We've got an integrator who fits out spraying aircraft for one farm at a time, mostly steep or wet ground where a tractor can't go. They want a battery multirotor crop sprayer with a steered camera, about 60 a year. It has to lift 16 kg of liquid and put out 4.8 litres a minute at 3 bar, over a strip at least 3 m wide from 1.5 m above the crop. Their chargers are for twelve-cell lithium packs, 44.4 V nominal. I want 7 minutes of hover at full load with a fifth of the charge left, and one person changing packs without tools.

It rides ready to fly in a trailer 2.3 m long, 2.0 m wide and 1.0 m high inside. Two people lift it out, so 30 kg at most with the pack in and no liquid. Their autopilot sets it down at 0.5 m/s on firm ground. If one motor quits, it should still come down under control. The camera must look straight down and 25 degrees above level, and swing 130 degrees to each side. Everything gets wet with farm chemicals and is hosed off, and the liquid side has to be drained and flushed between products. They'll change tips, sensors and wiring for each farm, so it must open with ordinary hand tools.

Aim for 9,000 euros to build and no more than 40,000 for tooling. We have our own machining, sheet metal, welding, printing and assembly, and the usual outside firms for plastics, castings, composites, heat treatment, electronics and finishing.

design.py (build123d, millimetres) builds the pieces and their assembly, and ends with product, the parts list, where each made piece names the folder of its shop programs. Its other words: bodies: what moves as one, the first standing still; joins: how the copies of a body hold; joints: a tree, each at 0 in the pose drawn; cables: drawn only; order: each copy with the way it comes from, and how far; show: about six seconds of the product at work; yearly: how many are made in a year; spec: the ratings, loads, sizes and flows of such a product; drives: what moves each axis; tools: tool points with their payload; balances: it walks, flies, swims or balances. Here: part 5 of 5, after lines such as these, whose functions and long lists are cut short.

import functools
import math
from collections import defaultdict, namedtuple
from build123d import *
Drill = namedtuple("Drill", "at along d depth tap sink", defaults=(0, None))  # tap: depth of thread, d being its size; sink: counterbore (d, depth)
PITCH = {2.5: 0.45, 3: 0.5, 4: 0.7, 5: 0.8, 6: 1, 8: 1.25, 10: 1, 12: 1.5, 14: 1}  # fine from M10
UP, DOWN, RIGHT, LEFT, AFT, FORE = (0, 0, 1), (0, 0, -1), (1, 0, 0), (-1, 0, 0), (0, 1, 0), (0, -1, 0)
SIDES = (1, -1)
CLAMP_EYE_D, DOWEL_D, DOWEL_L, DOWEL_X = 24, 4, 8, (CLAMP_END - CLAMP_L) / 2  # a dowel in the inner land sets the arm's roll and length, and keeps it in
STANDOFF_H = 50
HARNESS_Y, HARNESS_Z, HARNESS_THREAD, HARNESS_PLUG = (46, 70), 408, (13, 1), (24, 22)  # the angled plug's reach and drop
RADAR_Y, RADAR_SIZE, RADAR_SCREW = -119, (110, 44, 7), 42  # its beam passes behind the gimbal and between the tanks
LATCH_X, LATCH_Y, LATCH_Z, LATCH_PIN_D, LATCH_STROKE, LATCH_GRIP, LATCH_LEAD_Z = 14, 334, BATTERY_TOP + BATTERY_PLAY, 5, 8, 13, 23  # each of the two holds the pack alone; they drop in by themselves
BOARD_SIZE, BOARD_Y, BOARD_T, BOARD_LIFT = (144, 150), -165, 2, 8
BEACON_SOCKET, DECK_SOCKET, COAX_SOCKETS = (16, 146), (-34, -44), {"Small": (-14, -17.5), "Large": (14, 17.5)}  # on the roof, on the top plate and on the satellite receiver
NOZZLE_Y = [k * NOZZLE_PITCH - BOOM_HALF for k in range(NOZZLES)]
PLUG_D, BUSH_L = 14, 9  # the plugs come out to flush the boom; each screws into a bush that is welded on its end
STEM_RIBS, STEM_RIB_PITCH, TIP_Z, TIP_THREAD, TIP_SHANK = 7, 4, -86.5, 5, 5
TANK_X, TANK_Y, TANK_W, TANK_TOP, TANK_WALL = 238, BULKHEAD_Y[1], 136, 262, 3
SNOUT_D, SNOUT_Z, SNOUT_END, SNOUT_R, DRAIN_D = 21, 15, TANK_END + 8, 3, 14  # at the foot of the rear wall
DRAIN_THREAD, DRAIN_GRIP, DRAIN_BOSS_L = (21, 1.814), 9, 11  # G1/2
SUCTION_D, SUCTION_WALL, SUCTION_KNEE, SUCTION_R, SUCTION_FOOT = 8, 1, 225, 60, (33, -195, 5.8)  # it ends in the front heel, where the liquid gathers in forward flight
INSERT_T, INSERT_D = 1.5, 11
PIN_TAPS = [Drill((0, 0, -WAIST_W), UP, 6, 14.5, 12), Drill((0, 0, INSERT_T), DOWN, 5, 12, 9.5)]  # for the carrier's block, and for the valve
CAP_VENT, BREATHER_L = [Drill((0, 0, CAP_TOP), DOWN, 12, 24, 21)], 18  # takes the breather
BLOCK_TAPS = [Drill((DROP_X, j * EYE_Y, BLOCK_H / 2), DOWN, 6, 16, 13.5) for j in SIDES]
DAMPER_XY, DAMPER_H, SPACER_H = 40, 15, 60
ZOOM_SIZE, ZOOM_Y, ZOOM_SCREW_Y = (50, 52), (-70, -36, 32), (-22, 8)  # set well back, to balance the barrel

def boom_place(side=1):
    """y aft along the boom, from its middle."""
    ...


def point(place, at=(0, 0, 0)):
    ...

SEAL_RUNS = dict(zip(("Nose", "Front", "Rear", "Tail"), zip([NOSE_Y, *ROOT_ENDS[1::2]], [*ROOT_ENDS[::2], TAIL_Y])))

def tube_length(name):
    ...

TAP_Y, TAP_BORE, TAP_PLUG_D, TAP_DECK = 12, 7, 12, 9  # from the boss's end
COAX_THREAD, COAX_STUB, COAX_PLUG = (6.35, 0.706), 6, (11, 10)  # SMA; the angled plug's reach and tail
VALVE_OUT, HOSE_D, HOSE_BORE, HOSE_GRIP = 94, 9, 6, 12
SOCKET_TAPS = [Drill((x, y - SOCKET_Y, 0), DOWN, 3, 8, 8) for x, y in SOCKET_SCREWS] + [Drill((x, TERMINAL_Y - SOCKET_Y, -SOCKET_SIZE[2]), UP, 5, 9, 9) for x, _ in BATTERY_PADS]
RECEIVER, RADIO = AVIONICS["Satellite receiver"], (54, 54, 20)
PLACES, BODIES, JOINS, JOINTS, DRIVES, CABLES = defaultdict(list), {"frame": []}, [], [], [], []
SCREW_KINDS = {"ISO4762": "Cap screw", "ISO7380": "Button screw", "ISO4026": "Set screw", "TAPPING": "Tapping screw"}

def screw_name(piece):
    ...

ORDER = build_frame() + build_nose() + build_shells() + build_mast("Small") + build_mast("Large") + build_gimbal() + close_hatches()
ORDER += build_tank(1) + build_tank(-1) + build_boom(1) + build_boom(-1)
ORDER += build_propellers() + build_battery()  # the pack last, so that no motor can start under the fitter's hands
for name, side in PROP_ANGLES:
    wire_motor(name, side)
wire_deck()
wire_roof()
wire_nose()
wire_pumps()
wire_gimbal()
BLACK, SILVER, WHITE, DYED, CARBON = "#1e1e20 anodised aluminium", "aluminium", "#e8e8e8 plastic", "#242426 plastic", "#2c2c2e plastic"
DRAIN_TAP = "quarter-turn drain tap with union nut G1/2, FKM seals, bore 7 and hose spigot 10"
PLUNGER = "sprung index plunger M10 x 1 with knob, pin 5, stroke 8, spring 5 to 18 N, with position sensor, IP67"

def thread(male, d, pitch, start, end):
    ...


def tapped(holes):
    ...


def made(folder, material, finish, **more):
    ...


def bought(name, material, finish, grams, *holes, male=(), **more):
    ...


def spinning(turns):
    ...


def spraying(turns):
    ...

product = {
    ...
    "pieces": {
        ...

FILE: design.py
        "Right-hand propeller": made("right_hand_propeller", "PA6-GF30", "#4a4a4c plastic"),
        "Boom": made("boom", "aluminium 6061-T6", SILVER),
        "Boom bush": made("boom_bush", "aluminium 6061-T6", SILVER, threads=[thread(False, PLUG_D, PITCH[PLUG_D], -10, 0)]),
        "Nozzle boss": made("nozzle_boss", "aluminium 6061-T6", SILVER, threads=[thread(True, 14, 1, -43, -33)]),
        "Boom post": made("boom_post", "aluminium 6061-T6", SILVER),
        "Nozzle nut": made("nozzle_nut", "aluminium 6061-T6", SILVER, threads=[thread(False, 14, 1, -43.5, -33.5)]),
        "Nozzle stem": made("nozzle_stem", "aluminium 6061-T6", SILVER),
        "Hose tail": made("hose_tail", "aluminium 6061-T6", SILVER),
        "Boom plug": made("boom_plug", "aluminium 6061-T6", BLACK, threads=[thread(True, PLUG_D, PITCH[PLUG_D], -8, -2)]),
        "Front hanger": made("front_hanger", "aluminium 6061-T6", SILVER),
        "Rear hanger": made("rear_hanger", "aluminium 6061-T6", SILVER),
        "Right truss": made("right_truss", "PA12", DYED),
        "Left truss": made("left_truss", "PA12", DYED),
        "Truss cap": made("truss_cap", "PA12", DYED),
        "Tank": made("tank", "HDPE", "#dde3d3 plastic"),
        "Tank pin": made("tank_pin", "aluminium 6061-T6", SILVER, threads=tapped(PIN_TAPS)),
        "Hanger cap": made("hanger_cap", "HDPE", DYED),
        "Filler cap": made("filler_cap", "HDPE", DYED, threads=tapped(CAP_VENT)),
        "Cap gasket": made("cap_gasket", "rubber FKM", "black rubber"),
        "Tank strap": made("tank_strap", "aluminium 5052-H32", SILVER),
        "Front carrier": made("front_carrier", "alloy steel 42CrMo4", "zinc steel"),
        "Rear carrier": made("rear_carrier", "alloy steel 42CrMo4", "zinc steel"),
        "Delivery pipe": made("delivery_pipe", "stainless steel 316", "stainless steel"),
        "Carrier bracket": made("carrier_bracket", "aluminium 6061-T6", SILVER),
        "Carrier block": made("carrier_block", "aluminium 6061-T6", SILVER, threads=tapped(BLOCK_TAPS)),
        "Brace eye": made("brace_eye", "aluminium 7075-T6", BLACK),
        "Brace": made("brace", "aluminium 6061-T6", BLACK),
        "Gimbal base": made("gimbal_base", "PA12", DYED),
        "Pan arm": made("pan_arm", "PA12", DYED),
        "Pan arm lid": made("pan_arm_lid", "PA12", DYED),
        "Yoke": made("yoke", "PA12", DYED),
        "Yoke lid": made("yoke_lid", "PA12", DYED),
        "Drum cover": made("drum_cover", "PA12", DYED),
        "Gimbal can": made("gimbal_can", "aluminium 6061-T6", BLACK),
        "Gimbal shaft": made("gimbal_shaft", "aluminium 7075-T6", SILVER),
        "Gimbal hub": made("gimbal_hub", "aluminium 6061-T6", BLACK),
        "Bearing shield": made("bearing_shield", "aluminium 6061-T6", SILVER),
        "Camera case": made("camera_case", "PA12", DYED),
        "Camera back": made("camera_back", "PA12", DYED),
        "Lens ring": made("lens_ring", "PA12", DYED),
        "Front arm tube": bought(f"roll-wrapped carbon tube 40 x 37 x {tube_length('Front')}, drilled", "carbon fibre", CARBON, round(0.28 * tube_length("Front"))),
        "Middle arm tube": bought(f"roll-wrapped carbon tube 40 x 37 x {tube_length('Middle')}, drilled", "carbon fibre", CARBON, round(0.28 * tube_length("Middle"))),
        "Rear arm tube": bought(f"roll-wrapped carbon tube 40 x 37 x {tube_length('Rear')}, drilled", "carbon fibre", CARBON, round(0.28 * tube_length("Rear"))),
        "Mast tube": bought("roll-wrapped carbon tube 22 x 19, drilled", "carbon fibre", CARBON, 26),
        "Stator stack": bought("wound outrunner stator 81 x 20, 24 slots, 135 rpm/V, 50 V 80 A, varnished", "laminated silicon steel", "steel", 215),
        "Stator windings": bought("wound outrunner stator 81 x 20, 24 slots, 135 rpm/V, 50 V 80 A, varnished", "copper", "copper", 125),
        "Magnet set": bought("28 neodymium rotor magnets N45SH on their spacer ring, 85 x 20", "neodymium", "nickel", 51),
        "Bearing 6901 outer ring": {"bought": "BEARING 6901"},
        "Bearing 6901 inner ring": {"bought": "BEARING 6901"},
        "Bearing 6803 outer ring": {"bought": "BEARING 6803"},
        "Bearing 6803 inner ring": {"bought": "BEARING 6803"},
        "Circlip": bought("shaft circlip DIN 471 12 x 1, groove 11.5 x 1.1", "spring steel", "blackened spring steel", 0.5, flexible=True),
        "Wave washer": bought("wave spring washer for bearing 26, 25.6 x 22.4 x 0.3, 40 N, free 2.2 high", "spring steel", "steel", 0.3),
        "Speed controller": bought("sensorless speed controller potted in a finned aluminium case, 12S 50 V 80 A, 49 x 34, with XT60 lead and keyed phase plug", "aluminium", BLACK, 95),
        "Drip stop": bought("nozzle strainer with check valve 0.7 bar and FKM flange seal", "PP", "blue plastic", 1),
        "Nozzle tip": bought("hollow-cone spray tip 80 degrees, M5, with swirl core, ceramic orifice 1.0 and FKM seal, 0.3 l/min at 3 bar", "stainless steel", "stainless steel", 3.6, male=[(TIP_THREAD, 0.8, TIP_Z, TIP_Z + TIP_SHANK)]),
        "Tank insert M5": bought("spin-weld boss with a blind brass thread M5", "HDPE", "#dde3d3 plastic", 3, Drill((0, 0, INSERT_T), DOWN, 5, 9, 9)),
        "Tank insert M6": bought("spin-weld boss with a blind brass thread M6", "HDPE", "#dde3d3 plastic", 3, Drill((0, 0, INSERT_T), DOWN, 6, 9, 9)),
        "Drain boss": bought("spin-weld spigot G1/2, bore 11", "HDPE", "#dde3d3 plastic", 3, male=[(*DRAIN_THREAD, DRAIN_BOSS_L - DRAIN_GRIP, DRAIN_BOSS_L)]),
        "Drain tap": {**bought(DRAIN_TAP, "PP", "#dde3d3 plastic", 9), "threads": [{**thread(False, *DRAIN_THREAD, 0, 0), "to": [0, -DRAIN_GRIP, 0]}]},
        "Drain lever": bought(DRAIN_TAP, "PP", "#dde3d3 plastic", 2.5),
        "Filling strainer": bought("filling basket for a mouth of 96, 50 mesh", "PP", "white plastic", 14),
        "Level switch": bought("capacitive level switch 12 V, IP67", "PP", "white plastic", 4),
        "Breather": bought("screw-in two-way tank breather M12 x 1.5 with splash trap and FKM valves, opens at 5 mbar, 15 l/min at 10 mbar", "PP", "black plastic", 3.5, male=[(12, PITCH[12], 0, -BREATHER_L)]),
        "Hanger plug": bought("ribbed tube plug for 15 x 1", "LDPE", "#b8babc plastic", 0.8),
        "Inlet gasket": bought("flat gasket 12.6 x 8 x 1.8", "rubber FKM", "black rubber", 0.2),
        "Plug gasket": bought("flat gasket 19 x 13.5 x 1.2", "rubber FKM", "black rubber", 0.2),
        "Right hose": bought("chemical hose 9 x 6 x 165, 10 bar", "TPE", "#dfe3e0 plastic", 5.5, tube=HOSE_D),
        "Left hose": bought("chemical hose 9 x 6 x 165, 10 bar", "TPE", "#dfe3e0 plastic", 5.5, tube=HOSE_D),
        "Hose clip": bought("one-ear hose clip 8.8 to 10.5", "stainless steel", "stainless steel", 1),
        "Pack buffer": bought("self-adhesive rubber buffer 12 x 10", "rubber EPDM", "black rubber", 1.1),
        **{f"{name} seal": bought("self-adhesive T-section sealing strip 8 x 2.7, cut to length", "silicone", "grey rubber", grams) for name, grams in zip(SEAL_RUNS, (0.6, 3.2, 1.6, 0.5))},
        "Nut plate": bought("adhesive-bonded self-locking nut plate M3, 16 x 7", "stainless steel", "stainless steel", 1, Drill((0, 0, 0), UP, 3, 5, 5)),
        "Belly washer": bought("large washer ISO 7093 M6, 18 x 6.4 x 1.6", "stainless steel", "stainless steel", 2.8),
        "Eye washer": {"bought": "ISO7089 M6", "finish": "stainless steel"},
        "Pump": bought("diaphragm pump with brushless motor and its driver, 50 V 1.2 A, 2.5 l/min, 5 bar, push-in outlet 12, with pressure sensor", "PP", "black plastic", 270),
        "Pump rotor": bought("diaphragm pump with brushless motor and its driver, 50 V 1.2 A, 2.5 l/min, 5 bar, push-in outlet 12, with pressure sensor", "steel", "steel", 70),
        "Dip tube": bought("semi-rigid suction hose 8 x 6 x 335", "LDPE", "white plastic", 7, tube=SUCTION_D, flexible=True),
        "Spray valve": bought("solenoid spray valve 12 V 0.5 A, closed at rest, push-in inlet 12, with flow meter", "PP", "#a8aaac plastic", 105),
        "Pump grommet": bought("push-in rubber grommet for a 16 mm hole, 16 x 12, 3 mm panel", "rubber FKM", "black rubber", 1.5, flexible=True),
        "Harness socket": bought("sealed panel socket M13, 8 poles, keyed, 125 V 3 A, IP68", "PA6", "black plastic", 4, male=[(*HARNESS_THREAD, 0, -9), (*HARNESS_THREAD, 2, 9)]),
        "Harness nut": {**bought("nut M13 x 1 of a panel socket", "PA6", "black plastic", 0.5), "threads": [thread(False, *HARNESS_THREAD, 0, 3)]},
        "Harness plug": {**bought("sealed angled cable plug M13 with coupling ring, 8 poles, keyed, 125 V 3 A, IP68", "PA6", "black plastic", 9), "threads": [thread(False, *HARNESS_THREAD, 3, 9)]},
        "Beacon plug": {**bought("sealed straight cable plug M13 with coupling ring, 8 poles, keyed, 125 V 3 A, IP68", "PA6", "black plastic", 7), "threads": [thread(False, *HARNESS_THREAD, 3, 9)]},
        "Coax plug": {**bought("angled SMA cable plug, 50 ohm", "brass", "brass", 3.5), "threads": [thread(False, *COAX_THREAD, 1.5, COAX_STUB)]},
        "Antenna jack": bought("blind-mate coaxial cable jack for a bore of 8, 50 ohm", "brass and PTFE", "brass", 5),
        "Battery": bought("hard-cased smart lithium polymer pack 12S 44.4 V 22 Ah 25C, with protection board, cut-off, fuse, thermistor and CAN gauge, 2 power and 6 signal contacts, 430 x 140 x 80", "lithium polymer", "#2b2f36 plastic", 6100),
        "Battery socket": bought("blind-mate anti-spark battery socket, 2 power and 6 signal contacts that float 2 mm, M5 terminals, 60 V 200 A, 500 A peak", "PA6", "#e0a010 plastic", 55, *SOCKET_TAPS),
        "Cable lug": bought("crimped ring lug 16 mm2, M5", "copper", "tin", 5),
        "Motor plug": bought("XT60 board socket with keyed right-angle plug, 60 A, 100 A peak", "PA6", "#e0a010 plastic", 8),
        "Flight controller": bought("flight controller with inertial unit, barometer and two supply inputs, 5 V 2 W", "aluminium", "dark grey paint", 70),
        "Satellite receiver": {**bought("two-antenna RTK satellite receiver with SMA sockets, 5 V 1.5 W", "aluminium", "black plastic", 45),
                               "threads": [{**thread(True, *COAX_THREAD, 0, 0), "from": [*at, RECEIVER[1][2]], "to": [*at, RECEIVER[1][2] + COAX_STUB]} for at in COAX_SOCKETS.values()]},
        "Vision computer": bought("stereo vision and video computer, 12 V 6 W", "aluminium", "black plastic", 65),
        "Radio": bought("2.4 GHz control and video radio with two aerials, 5 V 4 W", "aluminium", "black plastic", 70),
        "Terrain radar": bought("terrain radar 24 GHz, beam 28 x 18 degrees, 12 V 2 W, IP67", "PC", "#d2d3d4 plastic", 50, *(Drill((s * RADAR_SCREW, 0, 0), DOWN, 3, 5.5, 5.5) for s in SIDES)),
        "Small antenna": bought("stacked patch satellite antenna 54, active", "ceramic", "#c9b27c", 30),
        "Large antenna": bought("stacked patch satellite antenna 100, active", "ceramic", "#c9b27c", 75),
        "Beacon": bought("twin strobe beacon 5 V 2 W, IP67", "PC", "black plastic", 25, *(Drill((s * 11, 0, 0), DOWN, 3, 6, 6) for s in SIDES)),
        "Stereo camera": bought("cased board camera 31, 5 V 1 W", "aluminium", "black plastic", 20),
        "Stereo camera lens": bought("cased board camera 31, 5 V 1 W", "glass", "#30343c glass", 1),
        "Range finder": bought("laser range finder 24, 5 V 1 W", "aluminium", "black plastic", 14),
        "Range finder lens": bought("laser range finder 24, 5 V 1 W", "glass", "#8c2f4a glass", 1),
        "Pilot camera": bought("pilot's camera 20, 12 V 1 W", "aluminium", "black plastic", 8),
        "Pilot camera lens": bought("pilot's camera 20, 12 V 1 W", "glass", "#3a50b0 glass", 1),
        "Green lamp": bought("light-emitting diode 5 mm, green, 20 mA", "epoxy", "#2fc84a plastic", 0.3),
        "White lamp": bought("light-emitting diode 5 mm, white, 20 mA", "epoxy", "#f4eef0 plastic", 0.3),
        "Red lamp": bought("light-emitting diode 5 mm, red, 20 mA", "epoxy", "#b0281e plastic", 0.3),
        "Power switch": bought("sealed rocker switch 38 x 16, 60 V 3 A", "PA6", "black plastic", 8),
        "Data socket": bought("sealed panel socket USB A, 30 x 12", "PA6", "black plastic", 6),
        "Damper": bought("vibration damper 15 x 15 M4, stud 10 mm and tapped hole", "steel and silicone", "black", 7.6, Drill((0, 0, DAMPER_H), DOWN, 4, 5, 5), male=[(4, 0.7, 0, -10)]),
        "Board standoff": bought("hexagon standoff M3 x 8, female-female, aluminium", "aluminium", "aluminium", 0.5, Drill((0, 0, 0), UP, 3, BOARD_LIFT, BOARD_LIFT)),
        "Roof standoff": bought("hexagon standoff M3 x 50, female-female, aluminium", "aluminium", "aluminium", 3.3, Drill((0, 0, 0), UP, 3, 9, 9), Drill((0, 0, STANDOFF_H), DOWN, 3, 9, 9)),
        "Gimbal standoff": bought("hexagon standoff M4 x 60, female-female, aluminium", "aluminium", "aluminium", 6.2, Drill((0, 0, 0), UP, 4, 12, 12), Drill((0, 0, SPACER_H), DOWN, 4, 12, 12)),
        "Gimbal stator": bought("frameless torque motor 50 x 8, bore 26, 48 V, 0.25 N m", "laminated silicon steel", "steel", 39.6),
        "Gimbal windings": bought("frameless torque motor 50 x 8, bore 26, 48 V, 0.25 N m", "copper, potted", "copper", 43),
        "Gimbal rotor": bought("frameless torque motor 50 x 8, bore 26, 48 V, 0.25 N m", "steel ring with neodymium magnets", "nickel", 32.5),
        "Lead bush": bought("flanged cable bush for an 8 mm hole, bore 5.6", "PA6", "white plastic", 0.2),
        "Encoder magnet": bought("encoder ring magnet 22 x 17 x 3", "neodymium", "nickel", 3.4),
        "Gimbal driver": bought("gimbal servo driver with 14 bit magnetic encoder, 50 V 2.5 A peak, round 48", "FR4", "green", 8),
        "Gimbal controller": bought("three-axis gimbal controller, 12 V 1 W", "aluminium", "black plastic", 45),
        "Zoom block": bought("30x zoom block camera with inertial sensor, 12 V 4 W", "aluminium", "#1c1c22 plastic", 210, *(Drill((0, y, -ZOOM_SIZE[1] / 2), UP, 3, 8, 8) for y in ZOOM_SCREW_Y)),
        "Front glass": bought("coated flat optical window 58 x 2", "glass", "#4a3556 glass", 13),
        "Blind rivet": bought("blind rivet 4 x 8, dome, stainless, grip 2.5 to 4.5", "stainless steel", "stainless steel", 1.3, set=True),
        "Clinch nut": {"bought": "CLINCH M3"},
        "Dowel": {"bought": f"ISO2338 {DOWEL_D}x{DOWEL_L}", "finish": "stainless steel"},
        "Latch": bought(PLUNGER, "stainless steel", "stainless steel", 11, male=[(10, PITCH[10], 0, LATCH_GRIP)]),
        "Latch pin": bought(PLUNGER, "stainless steel", "black plastic", 10),
        **{screw_name(size): {"bought": size, "finish": "stainless steel"} for size in PLACES if size.split()[0] in SCREW_KINDS},
    },
    "bodies": BODIES,
    "joins": JOINS,
    "joints": JOINTS,
    "drives": DRIVES,
    "balances": True,  # it flies
    "tools": [{"on": "Tank-1", "at": [TANK_X, TANK_Y, TANK_TOP / 2], "payload_kg": 8}, {"on": "Tank-2", "at": [-TANK_X, TANK_Y, TANK_TOP / 2], "payload_kg": 8}],
    # 44.4 V, 135 A in a loaded hover and 390 A at full thrust: pack (fuse, cut-off) > socket > two ring lugs on short silicone leads of 16 mm2 > planes of the power board, which is lacquered.
    #   Each rotor: 23 A hovering, 65 A at full thrust, 78 A at peak torque: XT60 > two silicone leads of 4 mm2 through its arm > speed controller (80 A) > three phase leads; its signal pair runs beside them from a latching plug. Sensorless, no brake.
    #   Gimbal: 2.5 A peak for each of its three drivers, by its own 8 A fuse, a latching 10 A plug and its own lead to the pan driver.
    #   Each pump: 1.2 A by its own fuse, a latching plug, the sealed socket in the flank and an eight-core harness. This also takes out its speed signal, the valve's 12 V and the coil's return,
    #   and brings back flow meter, pressure sensor and level switch to the flight controller's inputs; the leads of valve and level switch run on from the pump.
    # 12 V, 5 A, converter on the power board, with a fuse in each branch: right valve, left valve (a transistor and a diode each), radar with its panel lamp, and the vision computer (1.3 A), which feeds
    #   the stereo cameras, the range finder, the window's lamps, and the gimbal's controller and both its cameras.
    # 5 V, 5 A, a converter for the flight controller alone, which feeds the satellite receiver (two coaxial leads, with plugs under the roof hatch) and reads the sensors of both pack latches: it won't arm unless both are down.
    # 5 V, 5 A, a second converter, with a fuse in each branch: radio and beacon (by the deck's socket and the roof's loom), panel lamp, the data socket's VBUS (0.5 A, resetting),
    #   and the flight controller's second supply input, on its other plug. The lamps' other lines have series resistors on the power board, and every loom's plug there latches.
    # The pack's six signal contacts and a latching plug carry CAN, by which it reports charge, current and temperature, and the line that holds its cut-off closed, on two contacts each way.
    #   A divider on the board gives the flight controller the pack's voltage as well, for warning, return and landing.
    # The rocker switch lies in the cut-off's line: off, it stops every drive. Only while airborne does the flight controller bridge it with a transistor; the radio's kill switch then stops the drives.
    # Looms of several cores are drawn as one cable, without their small plugs
    "cables": CABLES,
    "order": ORDER,
    "show": [
        {"move": spinning(2), "seconds": 1, "steady": True},
        {"move": {**spraying(5), "pan": 60, "tilt": 45}, "seconds": 1.3, "steady": True},
        {"move": {**spraying(8), "pan": -95, "tilt": 85, "roll": 15}, "seconds": 1.3, "steady": True},
        {"move": {**spraying(11), "pan": -20, "tilt": -20, "roll": -22}, "seconds": 1.3, "steady": True},
        {"move": {**spraying(14), "pan": 0, "tilt": 0, "roll": 0}, "seconds": 1.3, "steady": True},
    ],
    "spec": {"grams": 22900, "volts": 44.4,
             "loads": [{"on": f"Motor base-{k}", "newtons": 130, "way": list(UP)} for k in (1, 3, 5)] + [{"on": "Tank-1", "newtons": 80, "way": list(DOWN)}, {"in": "Boom-1", "bar": 5}],
             # each side: dip tube > pump > pipe > valve > hose > boom > eight drip stops and hollow-cone tips, 2.4 litres a minute at 3 bar
             "flows": [{"of": "water", "bar": 3, "in": [TANK_X, TANK_Y, SUCTION_KNEE + 25], "out": list(point(boom_place(), (0, NOZZLE_Y[0], -90))), "bore": 3},
                       {"of": "water", "bar": 0.03, "in": [TANK_X, TANK_Y + SNOUT_END, SNOUT_Z], "out": [TANK_X, TANK_Y + SNOUT_END + DRAIN_BOSS_L + TAP_Y + 25, SNOUT_Z], "open": {"right drain": 90}, "shut": {"right drain": 0}, "bore": 6}]},
}
